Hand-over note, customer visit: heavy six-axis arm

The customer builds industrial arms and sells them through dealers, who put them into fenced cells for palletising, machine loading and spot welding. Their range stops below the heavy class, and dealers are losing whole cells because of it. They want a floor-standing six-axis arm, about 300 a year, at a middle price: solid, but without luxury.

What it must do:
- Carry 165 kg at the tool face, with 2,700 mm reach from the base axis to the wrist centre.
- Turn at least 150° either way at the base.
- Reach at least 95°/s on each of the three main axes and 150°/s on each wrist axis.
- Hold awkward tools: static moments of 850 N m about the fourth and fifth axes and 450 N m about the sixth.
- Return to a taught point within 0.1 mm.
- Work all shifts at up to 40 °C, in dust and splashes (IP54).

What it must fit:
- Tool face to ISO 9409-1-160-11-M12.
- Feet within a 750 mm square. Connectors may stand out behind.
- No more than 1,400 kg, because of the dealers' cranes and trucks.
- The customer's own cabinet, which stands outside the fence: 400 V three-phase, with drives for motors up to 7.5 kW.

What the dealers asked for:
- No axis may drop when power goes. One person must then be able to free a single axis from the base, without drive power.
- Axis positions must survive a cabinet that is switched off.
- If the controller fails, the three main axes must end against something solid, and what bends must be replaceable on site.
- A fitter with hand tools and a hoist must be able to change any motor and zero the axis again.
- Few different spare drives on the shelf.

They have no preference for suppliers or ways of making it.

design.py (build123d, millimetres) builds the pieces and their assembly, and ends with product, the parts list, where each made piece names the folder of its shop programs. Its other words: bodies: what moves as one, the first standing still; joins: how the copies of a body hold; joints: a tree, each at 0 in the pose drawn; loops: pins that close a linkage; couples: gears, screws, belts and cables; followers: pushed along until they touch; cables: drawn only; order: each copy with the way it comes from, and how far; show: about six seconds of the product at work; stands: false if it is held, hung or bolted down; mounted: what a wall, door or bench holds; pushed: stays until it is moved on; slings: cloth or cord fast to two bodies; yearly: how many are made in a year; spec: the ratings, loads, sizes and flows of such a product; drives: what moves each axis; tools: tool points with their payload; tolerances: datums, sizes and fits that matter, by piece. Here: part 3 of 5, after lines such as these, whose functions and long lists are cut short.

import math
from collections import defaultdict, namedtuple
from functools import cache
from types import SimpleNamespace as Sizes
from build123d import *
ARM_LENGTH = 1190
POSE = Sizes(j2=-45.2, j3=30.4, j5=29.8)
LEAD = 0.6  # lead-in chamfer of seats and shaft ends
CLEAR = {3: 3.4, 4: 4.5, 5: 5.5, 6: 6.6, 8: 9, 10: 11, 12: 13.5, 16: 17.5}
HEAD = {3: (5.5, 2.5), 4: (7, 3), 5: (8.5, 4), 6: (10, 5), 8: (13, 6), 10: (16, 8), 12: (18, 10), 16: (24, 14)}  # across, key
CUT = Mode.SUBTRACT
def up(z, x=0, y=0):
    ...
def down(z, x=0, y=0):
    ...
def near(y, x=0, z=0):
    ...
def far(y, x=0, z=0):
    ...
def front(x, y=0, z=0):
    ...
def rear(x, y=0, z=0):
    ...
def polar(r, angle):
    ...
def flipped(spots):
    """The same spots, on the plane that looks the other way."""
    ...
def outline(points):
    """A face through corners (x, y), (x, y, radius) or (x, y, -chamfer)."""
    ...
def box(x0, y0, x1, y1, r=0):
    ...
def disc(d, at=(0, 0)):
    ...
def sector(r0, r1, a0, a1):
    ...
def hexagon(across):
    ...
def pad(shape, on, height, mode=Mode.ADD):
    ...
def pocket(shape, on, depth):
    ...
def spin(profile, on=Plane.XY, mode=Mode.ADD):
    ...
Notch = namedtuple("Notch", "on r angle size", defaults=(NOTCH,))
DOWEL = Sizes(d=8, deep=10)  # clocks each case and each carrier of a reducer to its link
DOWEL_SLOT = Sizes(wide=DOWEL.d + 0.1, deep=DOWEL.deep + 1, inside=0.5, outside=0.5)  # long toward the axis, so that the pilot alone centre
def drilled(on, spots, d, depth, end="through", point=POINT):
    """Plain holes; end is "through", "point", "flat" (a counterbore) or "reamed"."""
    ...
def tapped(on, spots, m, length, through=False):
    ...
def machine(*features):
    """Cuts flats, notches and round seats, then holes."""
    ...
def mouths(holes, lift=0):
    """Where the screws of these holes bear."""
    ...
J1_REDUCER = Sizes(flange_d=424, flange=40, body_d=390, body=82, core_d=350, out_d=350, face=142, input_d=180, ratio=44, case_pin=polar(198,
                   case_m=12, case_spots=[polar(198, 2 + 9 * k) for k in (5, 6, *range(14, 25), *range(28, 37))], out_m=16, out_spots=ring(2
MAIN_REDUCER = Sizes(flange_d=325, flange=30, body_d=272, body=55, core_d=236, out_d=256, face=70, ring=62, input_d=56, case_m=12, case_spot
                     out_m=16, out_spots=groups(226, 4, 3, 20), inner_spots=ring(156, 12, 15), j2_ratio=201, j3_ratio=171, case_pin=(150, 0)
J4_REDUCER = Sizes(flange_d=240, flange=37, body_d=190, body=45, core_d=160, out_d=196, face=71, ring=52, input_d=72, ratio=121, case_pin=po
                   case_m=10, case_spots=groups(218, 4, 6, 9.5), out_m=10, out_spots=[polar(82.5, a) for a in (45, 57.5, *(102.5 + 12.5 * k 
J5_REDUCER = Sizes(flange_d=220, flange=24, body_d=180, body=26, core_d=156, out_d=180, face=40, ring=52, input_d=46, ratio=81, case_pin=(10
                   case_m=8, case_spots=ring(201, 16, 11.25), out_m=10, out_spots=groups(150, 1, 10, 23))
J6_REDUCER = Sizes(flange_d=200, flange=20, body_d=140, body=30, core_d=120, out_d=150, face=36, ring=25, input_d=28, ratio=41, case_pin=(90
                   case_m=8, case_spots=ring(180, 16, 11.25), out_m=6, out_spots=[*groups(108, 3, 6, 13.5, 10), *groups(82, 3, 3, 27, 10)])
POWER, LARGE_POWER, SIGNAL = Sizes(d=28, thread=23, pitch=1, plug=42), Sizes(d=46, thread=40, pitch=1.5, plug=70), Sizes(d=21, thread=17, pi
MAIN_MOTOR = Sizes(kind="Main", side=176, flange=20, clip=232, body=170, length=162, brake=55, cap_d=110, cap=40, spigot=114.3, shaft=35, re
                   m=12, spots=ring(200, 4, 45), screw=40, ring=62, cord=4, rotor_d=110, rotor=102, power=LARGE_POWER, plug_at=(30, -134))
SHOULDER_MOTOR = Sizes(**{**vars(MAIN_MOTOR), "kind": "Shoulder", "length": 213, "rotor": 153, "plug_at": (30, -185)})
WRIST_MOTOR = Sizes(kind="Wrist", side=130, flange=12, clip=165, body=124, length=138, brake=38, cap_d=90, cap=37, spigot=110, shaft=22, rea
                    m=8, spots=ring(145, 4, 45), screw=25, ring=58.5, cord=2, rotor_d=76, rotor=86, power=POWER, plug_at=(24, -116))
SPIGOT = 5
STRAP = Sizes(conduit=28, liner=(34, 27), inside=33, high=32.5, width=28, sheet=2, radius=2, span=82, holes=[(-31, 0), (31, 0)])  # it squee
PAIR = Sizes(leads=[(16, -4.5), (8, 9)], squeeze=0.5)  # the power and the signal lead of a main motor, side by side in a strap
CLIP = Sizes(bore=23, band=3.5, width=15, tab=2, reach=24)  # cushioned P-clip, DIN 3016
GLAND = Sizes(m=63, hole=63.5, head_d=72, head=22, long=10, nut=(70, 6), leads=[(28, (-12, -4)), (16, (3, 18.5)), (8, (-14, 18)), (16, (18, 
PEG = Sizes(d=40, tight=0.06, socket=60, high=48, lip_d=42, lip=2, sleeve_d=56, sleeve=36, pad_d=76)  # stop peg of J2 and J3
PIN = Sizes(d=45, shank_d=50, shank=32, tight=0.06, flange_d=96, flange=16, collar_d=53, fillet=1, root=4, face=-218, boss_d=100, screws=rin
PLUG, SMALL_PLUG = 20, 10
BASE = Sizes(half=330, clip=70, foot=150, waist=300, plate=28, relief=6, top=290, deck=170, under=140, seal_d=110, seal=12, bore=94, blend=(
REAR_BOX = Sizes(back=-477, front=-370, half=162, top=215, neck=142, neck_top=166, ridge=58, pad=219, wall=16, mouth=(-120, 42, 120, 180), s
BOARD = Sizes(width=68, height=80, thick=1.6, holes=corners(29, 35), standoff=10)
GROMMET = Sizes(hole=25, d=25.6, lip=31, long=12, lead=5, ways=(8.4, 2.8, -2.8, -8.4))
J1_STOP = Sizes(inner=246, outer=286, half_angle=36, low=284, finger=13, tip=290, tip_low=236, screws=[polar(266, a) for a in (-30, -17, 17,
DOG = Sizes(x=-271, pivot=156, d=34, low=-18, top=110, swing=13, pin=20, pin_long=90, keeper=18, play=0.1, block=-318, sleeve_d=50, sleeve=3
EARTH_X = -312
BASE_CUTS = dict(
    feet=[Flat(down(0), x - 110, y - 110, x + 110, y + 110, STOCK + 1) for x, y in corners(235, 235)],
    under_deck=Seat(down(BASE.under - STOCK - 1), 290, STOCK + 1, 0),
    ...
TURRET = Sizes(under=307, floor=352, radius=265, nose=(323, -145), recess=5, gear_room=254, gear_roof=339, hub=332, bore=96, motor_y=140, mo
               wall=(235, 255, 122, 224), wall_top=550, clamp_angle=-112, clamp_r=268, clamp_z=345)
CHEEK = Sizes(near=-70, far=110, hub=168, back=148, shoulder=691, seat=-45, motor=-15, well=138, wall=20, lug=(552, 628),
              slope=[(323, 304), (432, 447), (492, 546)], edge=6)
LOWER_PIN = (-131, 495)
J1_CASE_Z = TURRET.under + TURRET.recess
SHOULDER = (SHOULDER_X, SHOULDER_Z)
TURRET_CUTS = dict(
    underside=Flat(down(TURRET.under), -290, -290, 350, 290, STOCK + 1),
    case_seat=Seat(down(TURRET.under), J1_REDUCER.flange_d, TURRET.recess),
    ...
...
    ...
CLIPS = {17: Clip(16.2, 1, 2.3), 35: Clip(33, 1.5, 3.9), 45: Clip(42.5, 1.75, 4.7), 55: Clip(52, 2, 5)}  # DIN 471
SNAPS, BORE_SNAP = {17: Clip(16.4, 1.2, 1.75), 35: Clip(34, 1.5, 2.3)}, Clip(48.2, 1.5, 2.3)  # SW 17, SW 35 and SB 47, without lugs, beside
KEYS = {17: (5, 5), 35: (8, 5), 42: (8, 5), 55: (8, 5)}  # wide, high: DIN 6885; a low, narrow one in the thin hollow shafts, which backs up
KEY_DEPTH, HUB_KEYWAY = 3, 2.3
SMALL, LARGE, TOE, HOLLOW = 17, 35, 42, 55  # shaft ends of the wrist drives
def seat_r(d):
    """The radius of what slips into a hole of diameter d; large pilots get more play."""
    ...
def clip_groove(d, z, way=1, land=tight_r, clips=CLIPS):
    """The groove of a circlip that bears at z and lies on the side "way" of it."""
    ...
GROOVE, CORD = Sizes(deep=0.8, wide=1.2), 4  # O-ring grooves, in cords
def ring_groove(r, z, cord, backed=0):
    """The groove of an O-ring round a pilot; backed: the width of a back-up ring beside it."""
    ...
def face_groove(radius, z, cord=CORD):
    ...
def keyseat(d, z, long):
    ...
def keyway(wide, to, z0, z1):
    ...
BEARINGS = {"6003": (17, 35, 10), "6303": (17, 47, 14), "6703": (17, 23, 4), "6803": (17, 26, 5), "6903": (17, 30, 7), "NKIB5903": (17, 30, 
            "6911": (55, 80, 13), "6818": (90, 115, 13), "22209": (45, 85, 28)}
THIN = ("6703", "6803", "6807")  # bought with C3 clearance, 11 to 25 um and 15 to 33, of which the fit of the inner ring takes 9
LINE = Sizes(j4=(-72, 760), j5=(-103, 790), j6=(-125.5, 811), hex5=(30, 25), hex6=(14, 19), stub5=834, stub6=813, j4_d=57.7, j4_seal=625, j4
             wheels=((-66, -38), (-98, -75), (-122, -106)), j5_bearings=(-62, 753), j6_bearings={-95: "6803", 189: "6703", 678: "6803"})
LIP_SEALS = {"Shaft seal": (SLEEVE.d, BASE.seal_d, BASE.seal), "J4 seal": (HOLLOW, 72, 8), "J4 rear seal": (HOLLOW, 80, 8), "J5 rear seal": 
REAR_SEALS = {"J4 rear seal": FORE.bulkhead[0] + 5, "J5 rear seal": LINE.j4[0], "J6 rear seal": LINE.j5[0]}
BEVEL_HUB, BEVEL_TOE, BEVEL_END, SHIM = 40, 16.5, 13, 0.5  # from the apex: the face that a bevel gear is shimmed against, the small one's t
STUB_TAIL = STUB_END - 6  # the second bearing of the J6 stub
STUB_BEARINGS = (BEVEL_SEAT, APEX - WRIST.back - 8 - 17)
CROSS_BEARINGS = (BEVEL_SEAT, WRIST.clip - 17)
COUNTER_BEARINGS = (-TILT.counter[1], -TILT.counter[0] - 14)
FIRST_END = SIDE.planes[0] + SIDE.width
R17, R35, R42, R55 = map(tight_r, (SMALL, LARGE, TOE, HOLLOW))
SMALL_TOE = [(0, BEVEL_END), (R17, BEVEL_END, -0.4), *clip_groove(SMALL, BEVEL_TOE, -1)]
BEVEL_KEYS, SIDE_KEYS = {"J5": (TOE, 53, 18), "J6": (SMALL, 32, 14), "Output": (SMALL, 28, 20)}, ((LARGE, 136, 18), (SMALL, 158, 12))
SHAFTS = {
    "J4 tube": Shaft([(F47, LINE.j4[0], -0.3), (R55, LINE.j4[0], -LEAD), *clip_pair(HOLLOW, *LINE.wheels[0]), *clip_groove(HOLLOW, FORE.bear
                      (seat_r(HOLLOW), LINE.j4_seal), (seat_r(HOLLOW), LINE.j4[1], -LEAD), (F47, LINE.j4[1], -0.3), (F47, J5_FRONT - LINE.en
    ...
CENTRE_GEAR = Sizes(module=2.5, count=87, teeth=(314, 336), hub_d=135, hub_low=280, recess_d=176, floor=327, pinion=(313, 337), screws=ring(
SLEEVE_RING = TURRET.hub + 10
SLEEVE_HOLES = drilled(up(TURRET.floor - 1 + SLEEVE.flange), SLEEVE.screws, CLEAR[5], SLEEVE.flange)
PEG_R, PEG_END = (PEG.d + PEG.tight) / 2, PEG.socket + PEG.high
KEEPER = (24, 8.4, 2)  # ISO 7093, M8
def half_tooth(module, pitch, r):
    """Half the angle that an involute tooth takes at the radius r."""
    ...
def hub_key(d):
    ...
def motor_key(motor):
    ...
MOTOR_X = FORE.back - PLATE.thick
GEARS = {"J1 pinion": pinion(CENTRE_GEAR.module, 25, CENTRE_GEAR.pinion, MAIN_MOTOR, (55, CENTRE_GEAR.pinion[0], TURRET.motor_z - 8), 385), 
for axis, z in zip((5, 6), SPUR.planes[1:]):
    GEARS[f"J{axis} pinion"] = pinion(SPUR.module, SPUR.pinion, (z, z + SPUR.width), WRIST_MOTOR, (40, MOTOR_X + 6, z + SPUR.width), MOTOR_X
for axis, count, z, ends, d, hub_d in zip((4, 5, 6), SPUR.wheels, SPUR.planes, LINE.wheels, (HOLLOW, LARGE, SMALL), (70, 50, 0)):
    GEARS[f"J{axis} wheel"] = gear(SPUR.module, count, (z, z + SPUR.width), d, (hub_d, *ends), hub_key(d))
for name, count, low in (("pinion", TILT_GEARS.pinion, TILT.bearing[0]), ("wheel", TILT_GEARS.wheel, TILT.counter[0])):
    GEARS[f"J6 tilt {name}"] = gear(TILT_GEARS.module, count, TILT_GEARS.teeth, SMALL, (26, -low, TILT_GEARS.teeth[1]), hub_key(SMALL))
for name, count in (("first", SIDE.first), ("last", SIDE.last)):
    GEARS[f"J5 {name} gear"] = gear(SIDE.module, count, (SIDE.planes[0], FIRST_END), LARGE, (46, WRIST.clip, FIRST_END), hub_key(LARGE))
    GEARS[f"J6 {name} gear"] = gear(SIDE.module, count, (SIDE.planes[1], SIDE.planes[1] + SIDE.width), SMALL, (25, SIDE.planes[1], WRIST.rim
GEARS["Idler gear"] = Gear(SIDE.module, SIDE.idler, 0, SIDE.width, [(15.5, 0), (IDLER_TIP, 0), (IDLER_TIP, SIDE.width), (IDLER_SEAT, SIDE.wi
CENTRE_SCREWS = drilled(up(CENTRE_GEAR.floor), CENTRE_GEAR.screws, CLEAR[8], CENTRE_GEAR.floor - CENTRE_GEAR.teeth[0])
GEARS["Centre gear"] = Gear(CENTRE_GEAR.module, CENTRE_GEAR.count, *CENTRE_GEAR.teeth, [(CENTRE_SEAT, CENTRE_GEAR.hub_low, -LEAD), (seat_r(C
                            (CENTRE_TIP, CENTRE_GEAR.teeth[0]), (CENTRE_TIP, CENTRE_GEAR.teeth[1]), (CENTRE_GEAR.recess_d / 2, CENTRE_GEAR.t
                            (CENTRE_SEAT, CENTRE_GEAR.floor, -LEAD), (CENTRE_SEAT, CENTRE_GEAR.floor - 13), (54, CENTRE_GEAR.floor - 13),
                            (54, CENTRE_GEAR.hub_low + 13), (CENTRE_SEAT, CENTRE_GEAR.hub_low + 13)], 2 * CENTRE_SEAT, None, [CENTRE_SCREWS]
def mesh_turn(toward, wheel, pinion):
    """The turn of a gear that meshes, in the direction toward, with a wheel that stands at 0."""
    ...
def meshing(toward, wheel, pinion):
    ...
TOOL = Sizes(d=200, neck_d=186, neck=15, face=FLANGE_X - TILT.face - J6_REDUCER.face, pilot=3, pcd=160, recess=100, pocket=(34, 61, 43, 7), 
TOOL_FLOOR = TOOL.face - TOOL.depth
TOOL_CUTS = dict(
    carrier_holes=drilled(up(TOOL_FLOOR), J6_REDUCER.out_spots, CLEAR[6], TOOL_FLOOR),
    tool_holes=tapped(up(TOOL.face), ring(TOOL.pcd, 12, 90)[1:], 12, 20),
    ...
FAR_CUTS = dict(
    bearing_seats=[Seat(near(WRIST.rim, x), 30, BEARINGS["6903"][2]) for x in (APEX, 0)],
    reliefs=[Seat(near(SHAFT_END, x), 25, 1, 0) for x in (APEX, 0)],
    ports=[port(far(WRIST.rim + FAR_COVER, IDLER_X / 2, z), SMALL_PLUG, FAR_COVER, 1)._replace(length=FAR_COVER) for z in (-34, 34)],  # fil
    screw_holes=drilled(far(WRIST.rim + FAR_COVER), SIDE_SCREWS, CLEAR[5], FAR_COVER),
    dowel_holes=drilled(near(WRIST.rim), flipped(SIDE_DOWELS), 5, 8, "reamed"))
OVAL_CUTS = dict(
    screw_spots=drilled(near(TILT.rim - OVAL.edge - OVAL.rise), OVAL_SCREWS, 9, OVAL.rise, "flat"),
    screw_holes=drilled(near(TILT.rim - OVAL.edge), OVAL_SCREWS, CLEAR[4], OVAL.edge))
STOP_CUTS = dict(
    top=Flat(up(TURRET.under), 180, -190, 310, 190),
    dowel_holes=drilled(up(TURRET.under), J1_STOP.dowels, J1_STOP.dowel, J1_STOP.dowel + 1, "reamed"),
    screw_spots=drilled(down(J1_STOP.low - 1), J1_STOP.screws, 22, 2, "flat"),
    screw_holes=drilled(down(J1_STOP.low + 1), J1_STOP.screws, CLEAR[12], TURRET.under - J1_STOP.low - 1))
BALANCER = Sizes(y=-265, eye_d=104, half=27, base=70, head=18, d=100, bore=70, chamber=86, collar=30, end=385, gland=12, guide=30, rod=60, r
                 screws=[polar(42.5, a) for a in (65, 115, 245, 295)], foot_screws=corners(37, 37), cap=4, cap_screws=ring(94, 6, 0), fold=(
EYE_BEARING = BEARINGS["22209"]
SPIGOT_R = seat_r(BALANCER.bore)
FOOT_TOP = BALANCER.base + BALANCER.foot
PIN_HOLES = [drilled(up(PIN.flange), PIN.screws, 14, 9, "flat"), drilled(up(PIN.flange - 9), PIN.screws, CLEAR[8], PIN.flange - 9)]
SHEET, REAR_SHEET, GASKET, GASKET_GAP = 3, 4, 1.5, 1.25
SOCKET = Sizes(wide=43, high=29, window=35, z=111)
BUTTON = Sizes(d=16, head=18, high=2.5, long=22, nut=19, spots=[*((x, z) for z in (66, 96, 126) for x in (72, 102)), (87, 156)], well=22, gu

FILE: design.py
def bent_section(line, thick, radius):
    """The section of a sheet whose underside follows a line with square bends."""
    ways = [(Vector(b) - Vector(a)).normalized() for a, b in zip(line, line[1:])]
    under, over = [], []
    for k, p in enumerate(line):
        a, b = ways[max(k - 1, 0)], ways[min(k, len(ways) - 1)]
        turn = a.cross(b).Z
        shift = Vector(-(a + b).Y, (a + b).X) * (thick if turn else thick / 2)
        under.append((*p, turn and radius + thick * (turn > 0)))
        over.append((p[0] + shift.X, p[1] + shift.Y, turn and radius + thick * (turn < 0)))
    return outline(under + over[::-1])


STRAP_LINE = [(-STRAP.span / 2, 0), (-STRAP.inside / 2, 0), (-STRAP.inside / 2, STRAP.high), (STRAP.inside / 2, STRAP.high), (STRAP.inside / 2, 0), (STRAP.span / 2, 0)]
WINDOW = Sizes(foot=-12, web=19, rise=52, half=44, clamp=(-4, 338))  # clamp: on the lower arm
WINDOW_CLAMP = near(ARM.bracket_y - WINDOW.rise - SHEET, *WINDOW.clamp)
ON_SHELF = lambda x, y: tuple(WINDOW_PAD.to_local_coords(WINDOW_CLAMP.from_local_coords((x, y, 0))))[:2]
SHELF = [(WINDOW.half, WINDOW.web + 18), (*ON_SHELF(44, -14), 10), (*ON_SHELF(44, 16), 5), (*ON_SHELF(-44, 16), 5), (*ON_SHELF(-44, -50), 10), (-WINDOW.half, WINDOW.web + 14)]
SHELF_HOLES = drilled(up(WINDOW.rise + SHEET), [ON_SHELF(*spot) for spot in STRAP.holes], 8.7, SHEET)  # for clinch nuts
SHELF_WINDOW = [(-42, 49, 4), (20, 49, 4), (-22, 93, 4)]
HANGER = Sizes(half=46, foot=-16, web=32, drop=72, screws=FORE_SCREWS, ways=[(-23, 44), (23, 44)], hole=32.5)
ANGLES = {"Coupler bracket": HANGER}


def make_conduit_strap():
    with BuildPart() as piece:
        pad(bent_section(STRAP_LINE, STRAP.sheet, STRAP.radius), near(STRAP.width / 2), STRAP.width)
        machine(drilled(up(STRAP.sheet), STRAP.holes, CLEAR[6], STRAP.sheet))
    return piece.part


def make_window_bracket():
    w = WINDOW
    with BuildPart() as piece:
        pad(bent_section([(w.foot, 0), (w.web, 0), (w.web, w.rise), (200, w.rise)], SHEET, SHEET), front(-150), 300)
        pad([(-w.half, w.foot, 5), (w.half, w.foot, 5), *SHELF], Plane.XY, 2 * w.rise, Mode.INTERSECT)
        pad(SHELF_WINDOW, up(w.rise), SHEET, CUT)
        machine(drilled(up(SHEET), WINDOW_SCREWS, CLEAR[6], SHEET), SHELF_HOLES)
    return piece.part


def make_angle(name):
    h = ANGLES[name]
    with BuildPart() as piece:
        pad(bent_section([(h.foot, 0), (h.web, 0), (h.web, h.drop)], SHEET, SHEET), front(-h.half), 2 * h.half)
        machine(drilled(up(SHEET), h.screws, CLEAR[6], SHEET), drilled(near(h.web - SHEET), h.ways, h.hole, SHEET))
    return piece.part


CELLS = [(-26, 19.5), (-26, 1)]  # the plus ends of two AA holders
CELL_PEGS = [(x + u, y + v) for x, y in CELLS for u, v in ((2.75, 6), (49.25, -6))]


def make_board(pegs=()):
    """The bare battery board or brake release board"""
    with BuildPart() as piece:
        with BuildSketch():
            Rectangle(BOARD.width, BOARD.height)
            with Locations(*BOARD.holes):
                Circle(1.6, mode=CUT)
            for peg in pegs:
                add(disc(2.6, peg), mode=CUT)
        extrude(amount=BOARD.thick)
    return piece.part


# ---------------------------------------------------------------- bought parts
@cache
def make_screw(m, length):
    across, key = HEAD[m]
    with BuildPart() as piece:
        spin([(0, -length), (m / 2, -length, -min(0.12 * m, 0.6)), (m / 2, 0), (across / 2, 0), (across / 2, m, -0.08 * m), (0, m)])
        pocket(hexagon(key), up(m), 0.55 * m)
    return piece.part


@cache
def make_grub(m, length):
    """A set screw or a taper plug: z = 0 is its top."""
    with BuildPart() as piece:
        spin([(0, -length), (m / 2, -length, -0.1 * m), (m / 2, 0, -0.04 * m), (0, 0)])
        pocket(hexagon(m / 2), Plane.XY, 0.45 * length)
    return piece.part


def make_clinch_nut():
    return turned([(3, -0.9), (4.35, -0.9), (4.35, 0), (5.5, 0), (5.5, 4), (3, 4)])


def make_ring(d, bore, thick):
    """A washer, shim, buffer, band or liner."""
    return turned(tube(d, bore, 0, thick, 0))


def make_nut(d, across, high):
    with BuildPart() as piece:
        pad(hexagon(across) - disc(d), Plane.XY, high)
    return piece.part


def make_hex_plug():
    with BuildPart() as piece:
        pad(hexagon(17), Plane.XY, 7)
        pad(disc(10), Plane.XY, -9)
    return piece.part


def make_standoff():
    with BuildPart() as piece:
        pad(hexagon(5.5), Plane.XY, BOARD.standoff)
        pad(disc(3), Plane.XY, -6)
        pocket(disc(3), up(BOARD.standoff), 7)
    return piece.part


def make_dowel(d, length, *holes):
    return turned([(0, 0), (d / 2, 0, -d / 10), (d / 2, length, -d / 10), (0, length)], *holes)


@cache
def make_key(wide, high, long):
    with BuildPart() as piece:
        with BuildSketch():
            SlotOverall(long, wide)
        extrude(amount=high)
    return piece.part


@cache
def make_circlip(clip, inside=False):
    r = clip.groove / 2
    with BuildPart() as piece:
        pad(sector(*((r - clip.wide, r) if inside else (r, r + clip.wide)), 100, 440), Plane.XY, clip.thick)
    return piece.part


@cache
def make_o_ring(bore, cord):
    with BuildPart() as piece:
        Torus((bore + cord) / 2, cord / 2)
    return piece.part


@cache
def make_inner_ring(name):
    d, outside, wide = BEARINGS[name]
    r = d / 2 + 0.16 * (outside - d)
    corner = 1.1 if (d, outside, wide) == EYE_BEARING else 0.4
    return turned([(d / 2, 0, -corner), (r, 0), (r, 0.3 * wide), (r - 0.04 * (outside - d), wide / 2), (r, 0.7 * wide), (r, wide), (d / 2, wide, -corner)])


@cache
def make_outer_ring(name):
    """With its balls and shields."""
    d, outside, wide = BEARINGS[name]
    r, land = d / 2 + 0.16 * (outside - d) + 0.03, outside / 2 - 0.12 * (outside - d)
    return turned([(r, 0.3), (land, 0.3), (land, 0), (outside / 2, 0, -0.4), (outside / 2, wide, -0.4), (land, wide), (land, wide - 0.3), (r, wide - 0.3), (r, 0.7 * wide), (r - 0.04 * (outside - d), wide / 2), (r, 0.3 * wide)])


def make_lip_seal(bore, d, high, over=0.2):
    """Open toward +z, where the grease or the gas is; over: what the rubber jacket of a seal that is pressed in has over its seat."""
    lip, jacket = bore / 2 - 0.2, (d + over) / 2
    return turned([(lip + 1.5, 0), (jacket, 0), (jacket, high), (d / 2 - 1.2, high), (d / 2 - 1.2, 0.3 * high), (lip + 2, 0.3 * high), (lip + 1.6, high - 0.5), (lip, 0.7 * high)])


# Mitre gears by their pairs; z = 0 at the apex. Their Zerol teeth, whose thrust always seats them on their shims, are drawn straight
# The keyways of the two nested pairs end in their hubs, short of the teeth; crown: the tips of the inner pair are cut back, to pass the outer pair's toe
BEVELS = {"J5": Sizes(bore=TOE, module=2.5, count=25, face=10, toe=26, crown=0, keyway=(BEVEL_HUB + 2, BEVEL_SEAT),
                      hub=[(26.5, BEVEL_SEAT - 1, -1), (TOE / 2, BEVEL_SEAT - 1, -0.5), (TOE / 2, BEVEL_HUB - SHIM), (16, BEVEL_HUB - SHIM), (16, 26)]),
          "J6": Sizes(bore=SMALL, module=2, count=22, face=10, toe=BEVEL_TOE, crown=1.5, keyway=(24.5, BEVEL_HUB),
                      hub=[(15, BEVEL_HUB - SHIM, -1), (SMALL / 2, BEVEL_HUB - SHIM, -0.5), (SMALL / 2, BEVEL_TOE)]),
          "Output": Sizes(bore=SMALL, module=2.5, count=24, face=12, toe=24, crown=0, keyway=(0, BEVEL_HUB),
                          hub=[(17, BEVEL_HUB - SHIM, -1), (SMALL / 2, BEVEL_HUB - SHIM, -0.5), (SMALL / 2, BEVEL_TOE), (15.5, BEVEL_TOE, -1.5), (15.5, 24)])}
SHIMS = {SMALL: (24, SMALL + 0.1), TOE: (TOE - 0.2, 30.1)}  # DIN 988, picked to set the mesh


@cache
def make_bevel_gear(pair):
    b, lean = BEVELS[pair], math.sqrt(0.5)
    cone = b.module * b.count / 2 / lean
    heel = lambda h, k=1: (k * (cone + h) * lean, k * (cone - h) * lean)  # h over the pitch cone; k < 1 toward the toe
    toe, hub_r = 1 - b.face / cone, b.hub[0][0]
    front_cone, back = cone - b.toe / toe / lean, heel(-2 * b.module)

    def corner(h, side, distance):
        r, z = heel(h)
        p = Vector(*polar(r, side * (180 / b.count - half_tooth(b.module, cone, cone + h) / lean)), z)
        return p * (distance / ((p.X + p.Z) * lean))

    def space(distance):
        rise, fall = ([corner(h * b.module, side, distance) for h in (-1.25, -0.8, -0.4, 0, 0.4, 0.8, 1.2)][::side] for side in (1, -1))
        return Wire([Edge.make_spline(rise), Edge.make_line(rise[-1], fall[0]), Edge.make_spline(fall), Edge.make_line(fall[-1], rise[0])])

    gap = Solid.make_loft([space(cone - b.face - 2), space(cone + 2)], ruled=True)
    with BuildPart() as piece:
        spin([heel(front_cone, toe), heel(b.module, toe), (*heel(b.module), -b.crown), back, (hub_r, back[1]), *b.hub])
        add([gap.rotate(Axis.Z, 360 * (k + 0.25) / b.count) for k in range(b.count)], mode=CUT)
        keyway(*hub_key(b.bore), *b.keyway)
    return piece.part


RIB, PLAY = 5, 0.04


def case_holes(r):
    return drilled(up(r.flange), r.case_spots, CLEAR[r.case_m], r.flange)


def carrier_holes(r):
    return tapped(up(r.face), [*r.out_spots, *getattr(r, "inner_spots", [])], r.out_m, {6: 13, 10: 19, 16: 28}[r.out_m])


def pin_slot(on, spot):
    return Notch(on, math.hypot(*spot), math.degrees(math.atan2(spot[1], spot[0])), DOWEL_SLOT)


def make_reducer_case(r):
    bore, body = r.core_d / 2, seat_r(r.body_d)
    return turned([(bore, 5 - r.body), (r.input_d / 2 + 0.5, 5 - r.body), (r.input_d / 2 + 0.5, -r.body), (body, -r.body, -1), *ring_groove(body, -10, CORD), (body, 0), (r.flange_d / 2, 0, -0.5), (r.flange_d / 2, r.flange, -1), (bore, r.flange),
                   (bore, r.flange - 4), (bore + RIB, r.flange - 4), (bore + RIB, 10 - r.body), (bore, 10 - r.body)], case_holes(r), pin_slot(down(0), *flipped([r.case_pin])))


def make_reducer_carrier(r):
    core, out, gear_r = r.core_d / 2 - PLAY, seat_r(r.out_d), r.input_d / 2 + PLAY
    nose = [(seat_r(WRIST.bore), r.face), (seat_r(WRIST.bore), r.face + 8, -LEAD), (31.5, r.face + 8), (31.5, -9), (gear_r, -9)] if r is J4_REDUCER else [(gear_r, r.face)]
    return turned([(gear_r, 6 - r.body), (core, 6 - r.body), (core, 10 - r.body + PLAY), (core + RIB, 10 - r.body + PLAY), (core + RIB, r.flange - 4 - PLAY), (core, r.flange - 4 - PLAY), (core, r.flange + 1), (out, r.flange + 1),
                   (out, r.face, -LEAD), *face_groove(r.ring, r.face), *nose, (gear_r, -12 + PLAY), (gear_r + 3, -12 + PLAY), (gear_r + 3, -18 - PLAY), (gear_r, -18 - PLAY)], carrier_holes(r), pin_slot(up(r.face), r.out_pin))


def collar(r):
    return [(r.input_d / 2, -18), (r.input_d / 2 + 3, -18), (r.input_d / 2 + 3, -12), (r.input_d / 2, -12)]


def make_main_input():
    r, tip = MAIN_REDUCER, CHEEK.motor - J2_CASE_Y - MAIN_MOTOR.reach - 2
    with BuildPart() as piece:
        spin([(0, -r.body), (r.input_d / 2, -r.body), *collar(r), (r.input_d / 2, r.face - 2), (MAIN_MOTOR.shaft / 2, r.face - 2, -1), (MAIN_MOTOR.shaft / 2, tip), (0, tip)])
        keyway(*motor_key(MAIN_MOTOR), tip, r.face)
    return piece.part


def make_j4_input():
    r, z0, z1 = J4_REDUCER, LINE.j4_input - FORE.nose, LINE.j4[1] - FORE.nose + 1
    with BuildPart() as piece:
        spin([(HOLLOW / 2, z0, -1), (r.input_d / 2, z0), *collar(r), (r.input_d / 2, -10), (23.5, -10), (23.5, z1), (HOLLOW / 2, z1)])
        keyway(*hub_key(HOLLOW), z0, z1)
    return piece.part


J6_APEX = COUNTER_X - TILT.face
J5_INPUT_KEY, J6_INPUT_KEY = ((d, z + shift, long) for (d, z, long), shift in ((SIDE_KEYS[0], -J5_CASE_Y), (BEVEL_KEYS["Output"], J6_APEX)))


def make_j5_input():
    r, shoulder, end = J5_REDUCER, WRIST.clip - J5_CASE_Y, FIRST_END - J5_CASE_Y
    with BuildPart() as piece:
        spin([(11.5, -r.body), (r.input_d / 2, -r.body), *collar(r), (r.input_d / 2, shoulder), (R35, shoulder), *clip_groove(LARGE, end), (R35, end + 3.5, -0.4), (11.5, end + 3.5)])
        keyseat(*J5_INPUT_KEY)
    return piece.part


def make_j6_input():
    r = J6_REDUCER
    with BuildPart() as piece:
        spin([*((x, z + J6_APEX, *edge) for x, z, *edge in SMALL_TOE), (R17, J6_APEX + BEVEL_HUB), (r.input_d / 2, J6_APEX + BEVEL_HUB), *collar(r), (r.input_d / 2, 20), (0, 20)])
        keyseat(*J6_INPUT_KEY)
    return piece.part


J1_CASE_HOLES = tapped(up(J1_CASE_Z), J1_REDUCER.case_spots, 12, 26)
J1_CARRIER_HOLES = tapped(down(BASE.deck), J1_REDUCER.out_spots, 16, 30)
J1_INPUT_HOLES = tapped(up(CENTRE_GEAR.teeth[0]), CENTRE_GEAR.screws, 8, 16)
J1_RINGS = (186, 90)


def make_j1_case():
    r, top = J1_REDUCER, J1_CASE_Z
    bore, low, step = r.core_d / 2, top - r.flange - r.body, top - r.flange
    return turned([(bore, low), (r.body_d / 2, low, -2), (r.body_d / 2, step), (seat_r(r.flange_d), step, -1), (seat_r(r.flange_d), top, -LEAD), *face_groove(J1_RINGS[0], top), (bore, top),
                   (bore, step), (bore + RIB, step), (bore + RIB, low + 20), (bore, low + 20)], J1_CASE_HOLES, pin_slot(up(top), r.case_pin))


def make_j1_carrier():
    r, top = J1_REDUCER, J1_CASE_Z - 6
    core, gear_r, low, step = r.core_d / 2 - PLAY, r.input_d / 2 + PLAY, J1_CASE_Z - r.flange - r.body + 20 + PLAY, J1_CASE_Z - r.flange - PLAY
    seal = [(x, 2 * BASE.deck - z) for x, z in face_groove(J1_RINGS[1], BASE.deck)][::-1]
    return turned([(66, BASE.deck), *seal, (core, BASE.deck, -LEAD), (core, low), (core + RIB, low), (core + RIB, step), (core, step), (core, top), (gear_r, top), (gear_r, 262 + PLAY), (gear_r + 4, 262 + PLAY),
                   (gear_r + 4, 250 - PLAY), (66, 250 - PLAY)], J1_CARRIER_HOLES, pin_slot(down(BASE.deck), *flipped([r.out_pin])))


def make_j1_input():
    r, top = J1_REDUCER.input_d / 2, CENTRE_GEAR.teeth[0]
    return turned([(CENTRE_GEAR.hub_d / 2, 250), (r + 4, 250), (r + 4, 262), (r, 262), (r, top), (CENTRE_GEAR.hub_d / 2, top, -LEAD)], J1_INPUT_HOLES)


# AC servo motors: z = 0 on the flange, the shaft toward +z, the sockets toward +y
SOCKET_RISE, SOCKET_THREAD = 16, 9


def motor_section(m):
    half, notch = m.body / 2, m.spots[0][0] - HEAD[m.m][0] / 2 - 2
    quarter = [(half, notch, 3), (notch, notch, HEAD[m.m][0] / 2), (notch, half, 3)]
    return [(*polar(math.hypot(x, y), a + math.degrees(math.atan2(y, x))), r) for a in (0, 90, 180, 270) for x, y, r in quarter]


def power_socket(m):
    return far(m.body / 2 + SOCKET_RISE, *m.plug_at)


def signal_socket(m):
    return far(m.cap_d / 2 + SOCKET_RISE, 0, -m.length - m.brake - m.cap / 2)


def socket(on, kind):
    spin([(0, -SOCKET_RISE - 4), (kind.d / 2, -SOCKET_RISE - 4), (kind.d / 2, -SOCKET_THREAD), (kind.thread / 2, -SOCKET_THREAD), (kind.thread / 2, 0), (0, 0)], on)


def rotor_profile(m, play=0):
    top, journal = -m.flange - 8, m.shaft / 2 + 2.5
    return [(journal + play, SPIGOT), (journal + play, top + play), (m.rotor_d / 2 + 20 * play, top + play), (m.rotor_d / 2 + 20 * play, top - m.rotor - play), (journal + play, top - m.rotor - play), (journal + play, -m.length)]


def brake_disc(m, play=0):
    r, z = m.shaft / 2 + 2.5, -m.length - m.brake / 2
    return [(r + play, z + 4 + play), (0.36 * m.body + play, z + 4 + play), (0.36 * m.body + play, z - 4 - play), (r / 2 + play, z - 4 - play)]


def make_stator(m):
    with BuildPart() as piece:
        with BuildSketch():
            Rectangle(m.side, m.side)
            Circle(m.clip / 2, mode=Mode.INTERSECT)
        extrude(amount=-m.flange)
        spin([(0, 0), (seat_r(m.spigot), 0), (seat_r(m.spigot), SPIGOT, -LEAD), (0, SPIGOT)])
        spin(face_groove(m.ring, 0, m.cord), mode=CUT)
        pad(motor_section(m), up(-m.flange), m.flange - m.length)
        socket(power_socket(m), m.power)
        spin([(0, SPIGOT), *rotor_profile(m, PLAY), (0, -m.length)], mode=CUT)
        machine(drilled(down(-m.flange), m.spots, CLEAR[m.m], m.flange))
    return piece.part


def make_brake(m):
    end = -m.length - m.brake
    with BuildPart() as piece:
        pad(motor_section(m), up(-m.length), -m.brake)
        chamfer(faces().sort_by(Axis.Z)[0].edges(), 1.5)
        chamfer(faces().sort_by(Axis.Z)[-1].edges(), 1)
        disc_room = brake_disc(m, 0.3)
        spin([(0, -m.length), (disc_room[0][0], -m.length), *disc_room, (disc_room[-1][0], end), (0, end)], mode=CUT)
    return piece.part


def make_encoder(m):
    top = -m.length - m.brake
    with BuildPart() as piece:
        spin([(0, top - m.cap), (m.cap_d / 2, top - m.cap, 8), (m.cap_d / 2, top), (m.cap_d / 2 - 8, top), (m.cap_d / 2 - 8, top - 16), (0, top - 16)])
        socket(signal_socket(m), SIGNAL)
    return piece.part


def make_rotor(m):
    """With its magnets, brake disc, code disc and key."""
    stub, code = brake_disc(m)[-1][0], -m.length - m.brake - 12
    with BuildPart() as piece:
        spin([(0, m.reach), (m.shaft / 2, m.reach, -1), (m.shaft / 2, SPIGOT), *rotor_profile(m), *brake_disc(m), (stub, code), (m.cap_d / 2 - 14, code), (m.cap_d / 2 - 14, code - 2), (0, code - 2)])
        pad(box(0, -m.key[0] / 2, motor_key(m)[1] - 0.3, m.key[0] / 2), up(SPIGOT + 3), m.reach - SPIGOT - 6)
    return piece.part


def make_cable_plug(kind):
    """z = 0 at the end of the socket."""
    r = kind.d / 2
    return turned([(kind.thread / 2, -SOCKET_THREAD), (r, -SOCKET_THREAD, -1), (r, 8, -1), (r - 2, 8), (r - 2, kind.plug - 22), (r - 5, kind.plug - SOCKET_THREAD), (0, kind.plug - SOCKET_THREAD), (0, 0), (kind.thread / 2, 0)])


def make_base_socket(s):
    half, high = SOCKET.wide / 2, SOCKET.high
    with BuildPart() as piece:
        pad(box(-half, -s.long / 2, half, s.long / 2, 4), Plane.XY, 4)
        pad(box(-half, -s.window / 2 - 3.5, half, s.window / 2 + 3.5, 5), up(4), high - 4)
        insert = box(1 - SOCKET.window / 2, 1 - s.window / 2, SOCKET.window / 2 - 1, s.window / 2 - 1, 2)
        pad(insert, Plane.XY, -14)
        pocket(insert, up(high), 14)
        machine(drilled(up(4), s.screws, CLEAR[4], 4))
    return piece.part


def make_coupler():
    """A bulkhead coupler with its plugs: z = 0 on the bracket."""
    return turned([(0, -36), (13, -36), (14.5, -18), (16, -18), (16, 0), (20, 0), (20, 5), (18, 5), (18, 22), (13, 38), (0, 38)])


def make_brake_button():
    b = BUTTON
    return turned([(0, -b.long), (b.d / 2, -b.long, -LEAD), (b.d / 2, 0), (b.head / 2, 0), (b.head / 2, b.high, -1), (0, b.high)])


PIN_SPAN = ((LOWER * Pos(UPPER_PIN[0], 0, UPPER_PIN[1])).position - Vector(LOWER_PIN[0], 0, LOWER_PIN[1])).length
BELLOWS_END = PIN_SPAN - FOOT_TOP
BELLOWS_WALL, BAND = 2.5, Sizes(wide=7, thick=0.6, bite=0.3, at=BALANCER.fold[0] + 3, bead=2)
BANDS = {f"Band clamp {d + 2 * BELLOWS_WALL:g}": d + 2 * (BELLOWS_WALL - BAND.bite) for d in (BALANCER.d, BALANCER.boss_d)}  # their bores


def make_bellows():
    """Its two cuffs are stretched over the barrel and the foot."""
    b, wall = BALANCER, BELLOWS_WALL
    start, end = b.fold[1], BELLOWS_END - b.boss
    line = [(b.d / 2, b.fold[0]), *((r, start + (end - start) * k / 8) for k, r in enumerate((b.d / 2, 54.5, 42, 54, 41, 52.5, 39, 47, b.boss_d / 2))), (b.boss_d / 2, BELLOWS_END - 9)]
    inside = [(r if start < z < end - 1 else 0.975 * r, z) for r, z in line]
    with BuildPart() as piece:
        spin([*inside, *((r + wall, z, 2 * (start < z < end)) for r, z in reversed(line))])
        for z in (BAND.at - BAND.bead, BAND.at + BAND.wide):  # beads that keep the band on the barrel's cuff
            spin(tube(b.d + 2 * wall + BAND.bead, b.d + wall, z, z + BAND.bead, 0))
    return piece.part


def make_back_up_ring():
    with BuildPart() as piece:
        pad(sector(SPIGOT_R - 2 * GROOVE.deep, BALANCER.bore / 2 - 0.01, 1, 359), Plane.XY, BALANCER.back_up)
    return piece.part


def make_band(name):
    return make_ring(BANDS[name] + 2 * BAND.thick, BANDS[name], BAND.wide)


def make_grommet():
    g = GROMMET
    return turned([(0, -g.long), (g.d / 2, -g.long, -1), (g.d / 2, 0), (g.lip / 2, 0), (g.lip / 2, 2), (0, 2)], drilled(up(2), [(0, y) for y in g.ways], g.lead, g.long + 2))


def make_harness_gland():
    """z = 0 under its sheet."""
    g = GLAND
    return turned([(0, -g.head), (g.head_d / 2, -g.head, -2), (g.head_d / 2, 0), (g.m / 2, 0), (g.m / 2, g.long, -1), (0, g.long)], *(drilled(up(g.long), [spot], d, g.long + g.head) for d, spot in g.leads))


def make_lead_liner():
    """Square, so that it can't turn in its strap."""
    half = STRAP.liner[0] / 2
    with BuildPart() as piece:
        pad(box(-half, -half, half, half, 6), Plane.XY, STRAP.width)
        machine(*(drilled(up(STRAP.width), [(x, 0)], d - PAIR.squeeze, STRAP.width) for d, x in PAIR.leads))
    return piece.part


def make_p_clip():
    """Its screw stands at the origin, and the cables run along y."""
    c, r = CLIP, CLIP.bore / 2 + CLIP.band
    with BuildPart() as piece:
        pad(disc(2 * r, (c.reach, r)) + outline(box(-8, 0, c.reach, c.tab)) - disc(c.bore, (c.reach, r)), near(c.width / 2), c.width)
        machine(drilled(up(c.tab), [(0, 0)], CLEAR[6], c.tab))
    return piece.part


# ---------------------------------------------------------------- every copy: its place, its body and its step in the order of assembly
PLACES, BODIES, JOINS = defaultdict(list), defaultdict(list), []
WORLD = Location()
# Short screws, those that turn with a shaft and those whose holes go through to grease have a locking and sealing patch; the long ones hold by their preload, class 12.9
LOCKED = {(4, 8), (4, 12), (6, 12), (6, 16), (6, 30), (8, 20), (8, 25), (16, 35)}
SET_SCREW = "Set screw M6, thread lock"


def at(frame, plane):
    return frame * plane.location


def point(frame, *xyz):
    return tuple((frame * Pos(*xyz)).position)


def way(place, sign=1):
    return tuple(Plane(place).z_dir * sign)


def fit(name, body, *places):
    """Places copies of a piece on a body, and returns their names."""
    names = [f"{name}-{len(PLACES[name]) + k + 1}" for k in range(len(places))]
    PLACES[name] += places
    BODIES[body] += names
    return names


def start(name, body, place):
    return {"put": fit(name, body, place)}


def put(copies, place, travel):
    """A straight way in along the z axis of the place; a negative travel comes from below."""
    return {"put": copies, "from": way(place, math.copysign(1, travel)), "travel": abs(travel)}


def slip(name, body, place, travel, z=0):
    return put(fit(name, body, place * Pos(0, 0, z)), place, travel)


def press(name, body, place, travel, into, z=0, join="press"):
    step = slip(name, body, place, travel, z)
    JOINS.append([step["put"][0], into, join])
    return step


def group(name, steps, place, travel):
    return [{"group": name, "steps": steps}, put([f"@{name}"], place, travel)]


def screws(m, length, body, frame, holes, lift=0):
    places = [frame * mouth for mouth in mouths(holes, lift)]
    return put(fit(f"Screw M{m}x{length}" + ", thread lock" * ((m, length) in LOCKED), body, *places), places[0], length + 3)


def sideways(step, place, spots):
    """Screws that are brought in from the side, one by one."""
    return [{"put": [copy], "path": [way(place, step["travel"]), tuple(Vector(point(place, *spot, 0)) - place.position)]} for copy, spot in zip(step["put"], spots)]


def bearing(name, place, z, travel, shaft, housing):
    """shaft and housing: the body that takes each ring, and the copy that it is fixed on or in, if it is."""
    rings = [fit(f"Bearing {name} {ring}", body, place * Pos(0, 0, z))[0] for ring, (body, _) in (("inner", shaft), ("outer", housing))]
    JOINS.extend([ring, copy, join] for ring, (_, copy), join in zip(rings, (shaft, housing), ("press", "glue" if name in THIN else "press")) if copy)
    return put(rings, place, travel)


def key(body, place, d, z, long):
    seat = place * Plane((d / 2 - KEY_DEPTH, 0, z), (0, 0, 1), (1, 0, 0)).location
    return slip("Key {}x{}x{}".format(*KEYS[d], long), body, seat, 8)


def shaft_key(name, body, place, number):
    return key(body, place, *SHAFTS[name].keys[number])


def circlip(d, body, place, z, side=1, travel=None):
    return slip(f"Circlip {d}", body, place, travel or 30 * side, z - CLIPS[d].thick * (side < 0))


def dowel(body, place, spot, z, side, into):
    """Half in its link, whose face lies at z and looks toward the side given."""
    return press("Dowel 8x20", body, place * Pos(*spot), side * 25, into, z - DOWEL.deep)


def snap_ring(d, body, place, z, side, travel):
    return slip(f"Snap ring {d}", body, place, travel, z - SNAPS[d].thick * (side < 0))


def bevel_seat(pair, body, place):
    """Shim and key on the toe of a shaft."""
    return [slip("Shim {:.0f}x{:.0f}".format(*SHIMS[BEVELS[pair].bore][::-1]), body, place, -35, BEVEL_HUB - SHIM), key(body, place, *BEVEL_KEYS[pair])]


def small_bevel(name, body, place, shaft):
    return [press(name, body, place, -55, shaft), circlip(SMALL, body, place, BEVEL_TOE, -1)]

def o_ring(bore, cord, body, place, z, travel):
    return slip(f"O-ring {bore:g}x{cord}", body, place, travel, z)


def face_ring(radius, body, place, face, side=-1, cord=CORD, travel=10):
    return o_ring(2 * radius - cord, cord, body, place, face + side * GROOVE.deep * cord / 2, travel)


def pilot_ring(d, body, place, z, travel, cord=CORD):
    return o_ring(d - 1.75 * cord, cord, body, place, z, travel)


def taper_plug(body, frame, hole):
    name, sunk = ("Taper plug", 1) if hole.thread == PLUG else ("Small taper plug", 2.5)
    return slip(name, body, at(frame, hole.on), 20, -sunk)


def around(step, *moves):
    """The same step by several straight moves, each a place and how far along its z axis."""
    return {"put": step["put"], "path": [way(place, travel) for place, travel in moves]}


def strap(body, place, length=16, name="Conduit liner"):
    liner = put(fit(name, body, at(place, near(STRAP.width / 2, 0, STRAP.high / 2))), place, 35)
    return [liner, slip("Conduit strap", body, place, 35), screws(6, length, body, place, drilled(up(STRAP.sheet), STRAP.holes, 0, 0))]


def lead_strap(place):
    """On the turret, let down from above; it squeezes its liner round the two leads of a motor."""
    return [around(step, (place, 15), (WORLD, 300)) for step in strap("turret", place, 12, "Lead liner")]


def balancer_pin(body, place, link):
    return [press("Balancer pin", body, place, 60, link), screws(8, 25, body, place, PIN_HOLES[1])]


def reducer(axis, r, case, carrier, shaft):
    """The three parts, each with its body and place, and the O-rings on the case's pilot and in the carrier's face."""
    parts = [fit(f"{axis} reducer {part}", *where)[0] for part, where in (("case", case), ("carrier", carrier), ("input", shaft))]
    return [{"put": parts}, pilot_ring(r.body_d, *case, -10, -r.body), face_ring(r.ring, *carrier, r.face, travel=45)]


MOTORS = {}


def motor(axis, m, body, place, turn, travel, pinion_place=None, rotor_turn=WORLD):
    """The motor with its O-ring, its pinion, its screws and its two plugs."""
    kind, case, rotor = m.kind, place * Rot(0, 0, turn), f"{axis} rotor"
    parts = [*fit(f"{kind} motor stator", body, case), *fit(f"{kind} motor rotor", rotor, place * rotor_turn), *fit(f"{kind} motor brake", body, case), *fit(f"{kind} motor encoder", body, case)]
    sockets = [at(case, power_socket(m)), at(case, signal_socket(m))]
    MOTORS[axis] = Sizes(by=parts[:2], body=body, place=place, plug=m.power, power=sockets[0], signal=sockets[1])
    steps = [{"put": parts}, face_ring(m.ring, body, place, 0, cord=m.cord, travel=m.reach + 5)]
    if pinion_place is not None:
        hole = GEARS[f"{axis} pinion"].holes[0]
        seat = at(pinion_place, hole.on) * Pos(0, 0, hole.thread - hole.length - 0.3)
        steps += [put(fit(f"{axis} pinion", rotor, pinion_place), place, m.reach + 5), slip(SET_SCREW, rotor, seat, 15)]
        JOINS.append([f"{axis} pinion-1", parts[1], "press"])
    return [*group(f"{axis} motor", steps, place, -travel), screws(m.m, m.screw, body, case, drilled(down(-m.flange), m.spots, 0, 0)),
            slip("Power plug" if m.power is POWER else "Large power plug", body, sockets[0], 15), slip("Signal plug", body, sockets[1], 15)]


# base and J1
J1_MOTOR_AT, J1_PINION_AT = down(TURRET.motor_z, 0, TURRET.motor_y).location, Pos(0, TURRET.motor_y)
J2_AT, J2_CASE = far(J2_CASE_Y, *SHOULDER).location, at(LOWER, far(J2_CASE_Y))
TURRET_STRAP = TURRET_CUTS["clamp_holes"].on.location
DOG_AT = Pos(DOG.x, 0, DOG.pivot)
ON_SLEEVE, IN_CENTRE_GEAR = ("turret", None), ("J1 input", "Centre gear-1")
J1_STEPS = [
    start("Base", "base", WORLD),
    *group("stop dog", [start("Stop dog", "stop dog", DOG_AT), press("J1 buffer", "stop dog", DOG_AT, 100, "Stop dog-1", DOG.sleeve_low)], DOG_AT, 110),
    press("Dowel 20x90", "base", BASE_CUTS["dog_hole"].on.location, 250, "Base-1", -DOG.pin_long),  # m6 in H7, between the drill's cone and the keeper
    slip("Keeper washer", "base", BASE_CUTS["keeper_hole"].on.location, 200), {**screws(8, 20, "base", WORLD, BASE_CUTS["keeper_hole"], KEEPER[2]), "travel": 200},
    slip("Washer M6", "base", Pos(EARTH_X, 0, REAR_BOX.pad), 10), screws(6, 12, "base", WORLD, BASE_CUTS["earth_hole"], 1.6),
    taper_plug("base", WORLD, BASE_CUTS["well"]), taper_plug("base", WORLD, BASE_CUTS["drain"]),
    press("Shaft seal", "base", WORLD, 150, "Base-1", BASE.deck - BASE.seal),
    face_ring(J1_RINGS[1], "base", WORLD, BASE.deck, 1), dowel("base", WORLD, J1_REDUCER.out_pin, BASE.deck, 1, "Base-1"),
    put([*fit("J1 reducer carrier", "base", WORLD), *fit("J1 reducer case", "turret", WORLD), *fit("J1 reducer input", "J1 input", WORLD)], WORLD, 150),
    screws(16, 55, "base", WORLD, BASE_CUTS["carrier_holes"]),
    *group("centre gear", [start("Centre gear", "J1 input", WORLD),
                           bearing("6818", WORLD, CENTRE_GEAR.hub_low, -20, ON_SLEEVE, IN_CENTRE_GEAR),
                           bearing("6818", WORLD, CENTRE_GEAR.floor - 13, 30, ON_SLEEVE, IN_CENTRE_GEAR)], WORLD, 50),
    screws(8, 25, "J1 input", WORLD, CENTRE_SCREWS),
    face_ring(J1_RINGS[0], "turret", WORLD, J1_CASE_Z),
    *group("turret", [start("Turret", "turret", WORLD), *(press("Dowel 16x32", "turret", Pos(*spot), -30, "Turret-1", TURRET.under - J1_STOP.dowel) for spot in J1_STOP.dowels),
                      slip("J1 stop", "turret", WORLD, -20), screws(12, 40, "turret", WORLD, STOP_CUTS["screw_holes"]),
                      dowel("turret", WORLD, J1_REDUCER.case_pin, J1_CASE_Z, -1, "Turret-1"), dowel("turret", J2_AT, MAIN_REDUCER.out_pin, MAIN_REDUCER.face, -1, "Turret-1"),
                      *balancer_pin("turret", near(PIN.face, *LOWER_PIN).location, "Turret-1"), *(taper_plug("turret", WORLD, TURRET_CUTS[hole]) for hole in ("grease", "drain"))], WORLD, 120),
    put(fit("Spacer washer", "turret", *mouths(TURRET_CUTS["case_holes"])), WORLD, 15), screws(12, 70, "turret", WORLD, TURRET_CUTS["case_holes"], TURRET.washer),
    *group("cable sleeve", [start("Cable sleeve", "turret", WORLD), pilot_ring(TURRET.bore, "turret", WORLD, SLEEVE_RING, -200, 2)], WORLD, 230),
    screws(5, 16, "turret", WORLD, SLEEVE_HOLES), press("Sleeve liner", "turret", WORLD, 250, "Cable sleeve-1"),
    *motor("J1", MAIN_MOTOR, "turret", J1_MOTOR_AT, 180, 130, J1_PINION_AT),
]

# lower arm with the reducers of J2 and J3
J3_AT, J3_CASE = at(FOREARM, far(J3_CASE_Y, *ELBOW)), at(LOWER, far(J3_CASE_Y, 0, ARM_LENGTH))
WINDOW_BRACKET, ELBOW_PLATE = at(LOWER, WINDOW_PAD), at(LOWER, near(ARM.floor, 0, ARM.clamp_z))


def stop_peg(number, y, z):
    place = at(LOWER, far(y - PEG.socket, 0, z))
    return [press("Stop peg", "lower arm", place, 70, "Lower arm-1"),
            press("Peg buffer", "lower arm", place, 45, f"Stop peg-{number}", PEG_END - PEG.lip - PEG.sleeve)]


J2_STEPS = [
    *group("lower arm", [
        start("Lower arm", "lower arm", LOWER), *(dowel("lower arm", case, MAIN_REDUCER.case_pin, 0, 1, "Lower arm-1") for case in (J2_CASE, J3_CASE)),
        *group("J2 reducer", reducer("J2", MAIN_REDUCER, ("lower arm", J2_CASE), ("turret", J2_AT), ("J2 rotor", J2_AT)), J2_CASE, 100),
        screws(12, 50, "lower arm", J2_CASE, case_holes(MAIN_REDUCER)),
        *group("J3 reducer", reducer("J3", MAIN_REDUCER, ("lower arm", J3_CASE), ("forearm", J3_AT), ("J3 rotor", J3_AT)), J3_CASE, 100),
        screws(12, 50, "lower arm", J3_CASE, case_holes(MAIN_REDUCER)),
        *stop_peg(1, ARM.j2_rim, ARM.j2_peg), *stop_peg(2, ARM.j3_rim, ARM.j3_peg),
        *balancer_pin("lower arm", at(LOWER, near(PIN.face, *UPPER_PIN)), "Lower arm-1"),
        *(taper_plug("lower arm", LOWER, hole) for hole in ARM_CUTS["grease"]),
        *group("window bracket", [start("Window bracket", "lower arm", WINDOW_BRACKET),
                                  *(press("Clinch nut M6", "lower arm", at(WINDOW_BRACKET, down(WINDOW.rise, *spot)), 10, "Window bracket-1") for spot in SHELF_HOLES.spots)], WINDOW_BRACKET, 150),
        screws(6, 16, "lower arm", WINDOW_BRACKET, drilled(up(SHEET), WINDOW_SCREWS, 0, 0)),
        slip("Clamp plate", "lower arm", ELBOW_PLATE, 70), screws(6, 16, "lower arm", ELBOW_PLATE, drilled(up(SHEET), ELBOW_SCREWS, 0, 0))], J2_CASE, -300),
    screws(16, 55, "turret", WORLD, TURRET_CUTS["carrier_holes"]),
    *motor("J2", SHOULDER_MOTOR, "turret", near(CHEEK.motor, *SHOULDER).location, 180, 220),
]

# tilt housing with the reducers of J5 and J6
J5_AT, J5_CASE, J6_AT = at(CENTRE, far(J5_CASE_Y)), at(HAND, far(J5_CASE_Y)), at(HAND, front(TILT.face))
COUNTER_TURN = mesh_turn(-POSE.j5, TILT_GEARS.pinion, TILT_GEARS.wheel) + POSE.j5
THROUGH, THROUGH_END, COUNTER = at(CENTRE, far(0)), at(CENTRE, near(0)), at(HAND, near(0, COUNTER_X)) * Rot(0, 0, COUNTER_TURN)
J6_INPUT_AT, TOOL_AT = J6_AT * Rot(0, 0, -COUNTER_TURN), at(HAND, front(TILT.face + J6_REDUCER.face))
J6_APEX_AT = J6_INPUT_AT * Pos(0, 0, J6_APEX)
IN_TILT, ON_COUNTER, ON_THROUGH = ("tilt housing", "Tilt housing-1"), ("J6 counter shaft", "J6 counter shaft-1"), ("J6 through shaft", "J6 through shaft-1")
TILT_STEPS = [
    start("Tilt housing", "tilt housing", HAND),
    *(dowel("tilt housing", case, r.case_pin, 0, 1, "Tilt housing-1") for case, r in ((J5_CASE, J5_REDUCER), (J6_AT, J6_REDUCER))),
    *group("J5 reducer", reducer("J5", J5_REDUCER, ("tilt housing", J5_CASE), ("wrist body", J5_AT), ("J5 input", J5_AT)), J5_CASE, 50),
    screws(8, 35, "tilt housing", J5_CASE, case_holes(J5_REDUCER)), key("J5 input", J5_AT, *J5_INPUT_KEY),
    *group("counter shaft", [start("J6 counter shaft", "J6 counter shaft", COUNTER),
                             bearing("6303", COUNTER, COUNTER_BEARINGS[0], -50, ON_COUNTER, IN_TILT), bearing("6303", COUNTER, COUNTER_BEARINGS[1], 50, ON_COUNTER, IN_TILT),
                             shaft_key("J6 counter shaft", "J6 counter shaft", COUNTER, 1),
                             *bevel_seat("Output", "J6 counter shaft", COUNTER)], COUNTER, 100),
    slip("Bore circlip 47", "tilt housing", COUNTER, 40, -TILT.counter[0]),
    *(around(step, (COUNTER, -back), (J6_AT, 120)) for step, back in zip(small_bevel("Output bevel pinion", "J6 counter shaft", COUNTER, "J6 counter shaft-1"), (28, 12))),
    *group("J6 reducer", [*reducer("J6", J6_REDUCER, ("tilt housing", J6_AT), ("flange", J6_AT), ("J6 input", J6_INPUT_AT)),
                          *bevel_seat("Output", "J6 input", J6_APEX_AT), *small_bevel("Output bevel gear", "J6 input", J6_APEX_AT, "J6 reducer input-1")], J6_AT, 80),
    screws(8, 30, "tilt housing", J6_AT, case_holes(J6_REDUCER)),
    *group("through shaft", [start("J6 through shaft", "J6 through shaft", THROUGH), bearing("6003", THROUGH, TILT.bearing[0], -50, ON_THROUGH, IN_TILT),
                             shaft_key("J6 through shaft", "J6 through shaft", THROUGH, 0)], THROUGH, -290),
    slip("Bore circlip 35", "tilt housing", THROUGH_END, 40, -TILT.bearing[0]),
    *(step for name, (body, shaft), place in (("J6 tilt pinion", ON_THROUGH, THROUGH_END), ("J6 tilt wheel", ON_COUNTER, COUNTER))
      for step in (press(name, body, place, 40, shaft), circlip(SMALL, body, place, TILT_GEARS.teeth[1]))),
    slip("Oval gasket", "tilt housing", at(HAND, near(TILT.rim)), 10),
    put(fit("Oval cover", "tilt housing", HAND * Pos(0, -GASKET_GAP)), COUNTER, 20), screws(4, 12, "tilt housing", HAND, OVAL_CUTS["screw_holes"], GASKET_GAP),
    *(slip("Hexagon plug", "tilt housing", at(HAND, hole.on), 20) for hole in TILT_CUTS["grease"]),
    *group("tool flange", [start("Tool flange", "flange", TOOL_AT), dowel("flange", TOOL_AT, J6_REDUCER.out_pin, 0, -1, "Tool flange-1")], TOOL_AT, 20),
    screws(6, 30, "flange", TOOL_AT, TOOL_CUTS["carrier_holes"]),
    slip("Flange plug", "flange", TOOL_AT, 20, TOOL_FLOOR - TOOL.plug),
]

# wrist body with the bevel gears and spur trains of J5 and J6
AXLE, J4_AT = at(FOREARM, front(0)), at(FOREARM, front(FORE.nose))
STUB, CROSS, IDLER = at(CENTRE, rear(APEX)), at(CENTRE, far(0, APEX)), at(CENTRE, far(0, IDLER_X))
IN_WRIST, IN_COVER, ON_PIN = ("wrist body", "Wrist body-1"), ("wrist body", "Gear cover-1"), ("wrist body", None)


def bevel_shafts(place, outer, inner, bodies, seats, role):
    """A J5 tube in its two bearings with the J6 shaft inside it, each with its bevel gear."""
    on_outer, on_inner = (bodies[0], f"{outer}-1"), (bodies[1], f"{inner}-1")
    return [start(outer, bodies[0], place), bearing("6207", place, seats[0], 140, on_outer, IN_WRIST), circlip(LARGE, bodies[0], place, seats[0] + 17, travel=120),
            circlip(LARGE, bodies[0], place, seats[1], -1, 70), bearing("6207", place, seats[1], 70, on_outer, IN_WRIST),
            bearing("NKIB5903", place, BEVEL_HUB, -30, on_inner, on_outer), slip(inner, bodies[1], place, 200),
            *bevel_seat("J6", bodies[1], place), *bevel_seat("J5", bodies[0], place), press(f"J5 bevel {role}", bodies[0], place, -55, on_outer[1]), *small_bevel(f"J6 bevel {role}", bodies[1], place, on_inner[1])]


def idler(number, body, z):
    gear_at = IDLER * Pos(0, 0, z) * meshing(180, SIDE.last, SIDE.idler)
    return group(body, [start("Idler gear", body, gear_at), bearing("6003", IDLER, z + 1, 20, ON_PIN, (body, f"Idler gear-{number}"))], IDLER, 45)


WRIST_STEPS = [
    start("Wrist body", "wrist body", CENTRE),
    dowel("wrist body", J4_AT, J4_REDUCER.out_pin, J4_REDUCER.face, -1, "Wrist body-1"), dowel("wrist body", J5_AT, J5_REDUCER.out_pin, J5_REDUCER.face, -1, "Wrist body-1"),
    *(taper_plug("wrist body", CENTRE, hole) for hole in WRIST_CUTS["ports"]),
    *group("stubs", [*bevel_shafts(STUB, "J5 stub", "J6 stub", ("J5 tube", "J6 shaft"), STUB_BEARINGS, "pinion"), bearing("6803", STUB, STUB_TAIL, 35, ("J6 shaft", "J6 stub-1"), ("J5 tube", None)),
                     press("J6 coupling", "J6 shaft", AXLE, -30, "J6 stub-1"), press("J5 coupling", "J5 tube", AXLE, -80, "J5 stub-1")], STUB, 170),
    *group("cross shafts", bevel_shafts(CROSS, "J5 cross tube", "J6 cross shaft", ("J5 cross tube", "J6 cross shaft"), CROSS_BEARINGS, "gear"), CROSS, 170),
    slip("Bore circlip 72", "wrist body", CROSS, 55, WRIST.clip),
    press("Idler pin", "wrist body", IDLER, 60, "Wrist body-1"),
    *group("tilt housing", TILT_STEPS, THROUGH, -120),
    screws(10, 35, "wrist body", CENTRE, WRIST_CUTS["carrier_holes"]),
    shaft_key("J5 cross tube", "J5 cross tube", CROSS, 1), press("J5 first gear", "J5 cross tube", CROSS, 55, "J5 cross tube-1"), circlip(LARGE, "J5 cross tube", CROSS, FIRST_END),
    press("J5 last gear", "J5 input", THROUGH, 55, "J5 reducer input-1"), circlip(LARGE, "J5 input", THROUGH, FIRST_END),
    *idler(1, "J5 idler", SIDE.planes[0]), slip("Idler spacer", "wrist body", IDLER, 30), *idler(2, "J6 idler", SIDE.planes[1]), circlip(SMALL, "wrist body", IDLER, SIDE.planes[1] + 11),
    shaft_key("J6 cross shaft", "J6 cross shaft", CROSS, 1), press("J6 first gear", "J6 cross shaft", CROSS, 30, "J6 cross shaft-1"),
    shaft_key("J6 through shaft", "J6 through shaft", THROUGH, 1), press("J6 last gear", "J6 through shaft", THROUGH, 30, "J6 through shaft-1"),
    *(press("Dowel 5x16", "wrist body", at(CENTRE, far(WRIST.rim - 10, x, -y)), 20, "Wrist body-1") for x, y in SIDE_DOWELS),
    *group("gear cover", [start("Gear cover", "wrist body", CENTRE), bearing("6903", CROSS, WRIST.rim, -15, ("J6 cross shaft", None), IN_COVER),
                          bearing("6903", THROUGH, WRIST.rim, -15, ("J6 through shaft", None), IN_COVER)], CROSS, 20),
    screws(5, 20, "wrist body", CENTRE, FAR_CUTS["screw_holes"]), *(taper_plug("wrist body", CENTRE, hole) for hole in FAR_CUTS["ports"]),
]

# forearm with the three wrist motors and their shafts, one inside the other
FORE_STRAP = at(FOREARM, FORE_PAD)
HANGER_AT = at(FOREARM, FORE_CUTS["bracket_holes"].on) * Rot(0, 0, 180)
COUPLERS = [at(HANGER_AT, near(HANGER.web - SHEET, *spot)) for spot in HANGER.ways]
ON_J4, ON_J5, ON_J6 = (("J4 tube", "J4 tube-1"), ("J5 tube", "J5 tube-1"), ("J6 shaft", "J6 shaft-1"))


PHASES = [meshing(a, wheel, SPUR.pinion) for a, wheel in zip(SPUR.angles, SPUR.wheels)]
PINIONS = [AXLE * Pos(*spot) * phase for spot, phase in zip(MOTOR_SPOTS, PHASES)]
ON_PINION = ("J4 rotor", "J4 pinion-1")


def wrist_motor(axis, turn):
    k = int(axis[1]) - 4
    return motor(axis, WRIST_MOTOR, "forearm", at(FOREARM, front(MOTOR_X, *MOTOR_SPOTS[k])), turn, 120, PINIONS[k] if k else None, PHASES[k])


def sealed_wheel(k, housing):
    """The lip seal behind the rear bearing of a long shaft, then the shaft's wheel on its key, between two circlips."""
    (body, shaft), (z0, z1), d, name = (ON_J4, ON_J5, ON_J6)[k], LINE.wheels[k], (HOLLOW, LARGE, SMALL)[k], list(REAR_SEALS)[k]
    return [press(name, housing[0], at(FOREARM, rear(REAR_SEALS[name] + LIP_SEALS[name][2])), 110, housing[1]), circlip(d, body, AXLE, z1, 1, -100),
            around(shaft_key(body, body, AXLE, 0), (at(AXLE, front(0)), 8), (AXLE, -100)), press(f"J{k + 4} wheel", body, AXLE, -100, shaft), circlip(d, body, AXLE, z0, -1)]


def j6_bearing(z, travel, housing=("J5 tube", None)):
    """A bearing of the J6 shaft between its two snap rings."""
    name = LINE.j6_bearings[z]
    rings = [snap_ring(SMALL, "J6 shaft", AXLE, z + BEARINGS[name][2] * (side > 0), side, travel) for side in ((-1, 1) if travel > 0 else (1, -1))]
    return [rings[0], bearing(name, AXLE, z, travel, ON_J6, housing), rings[1]]
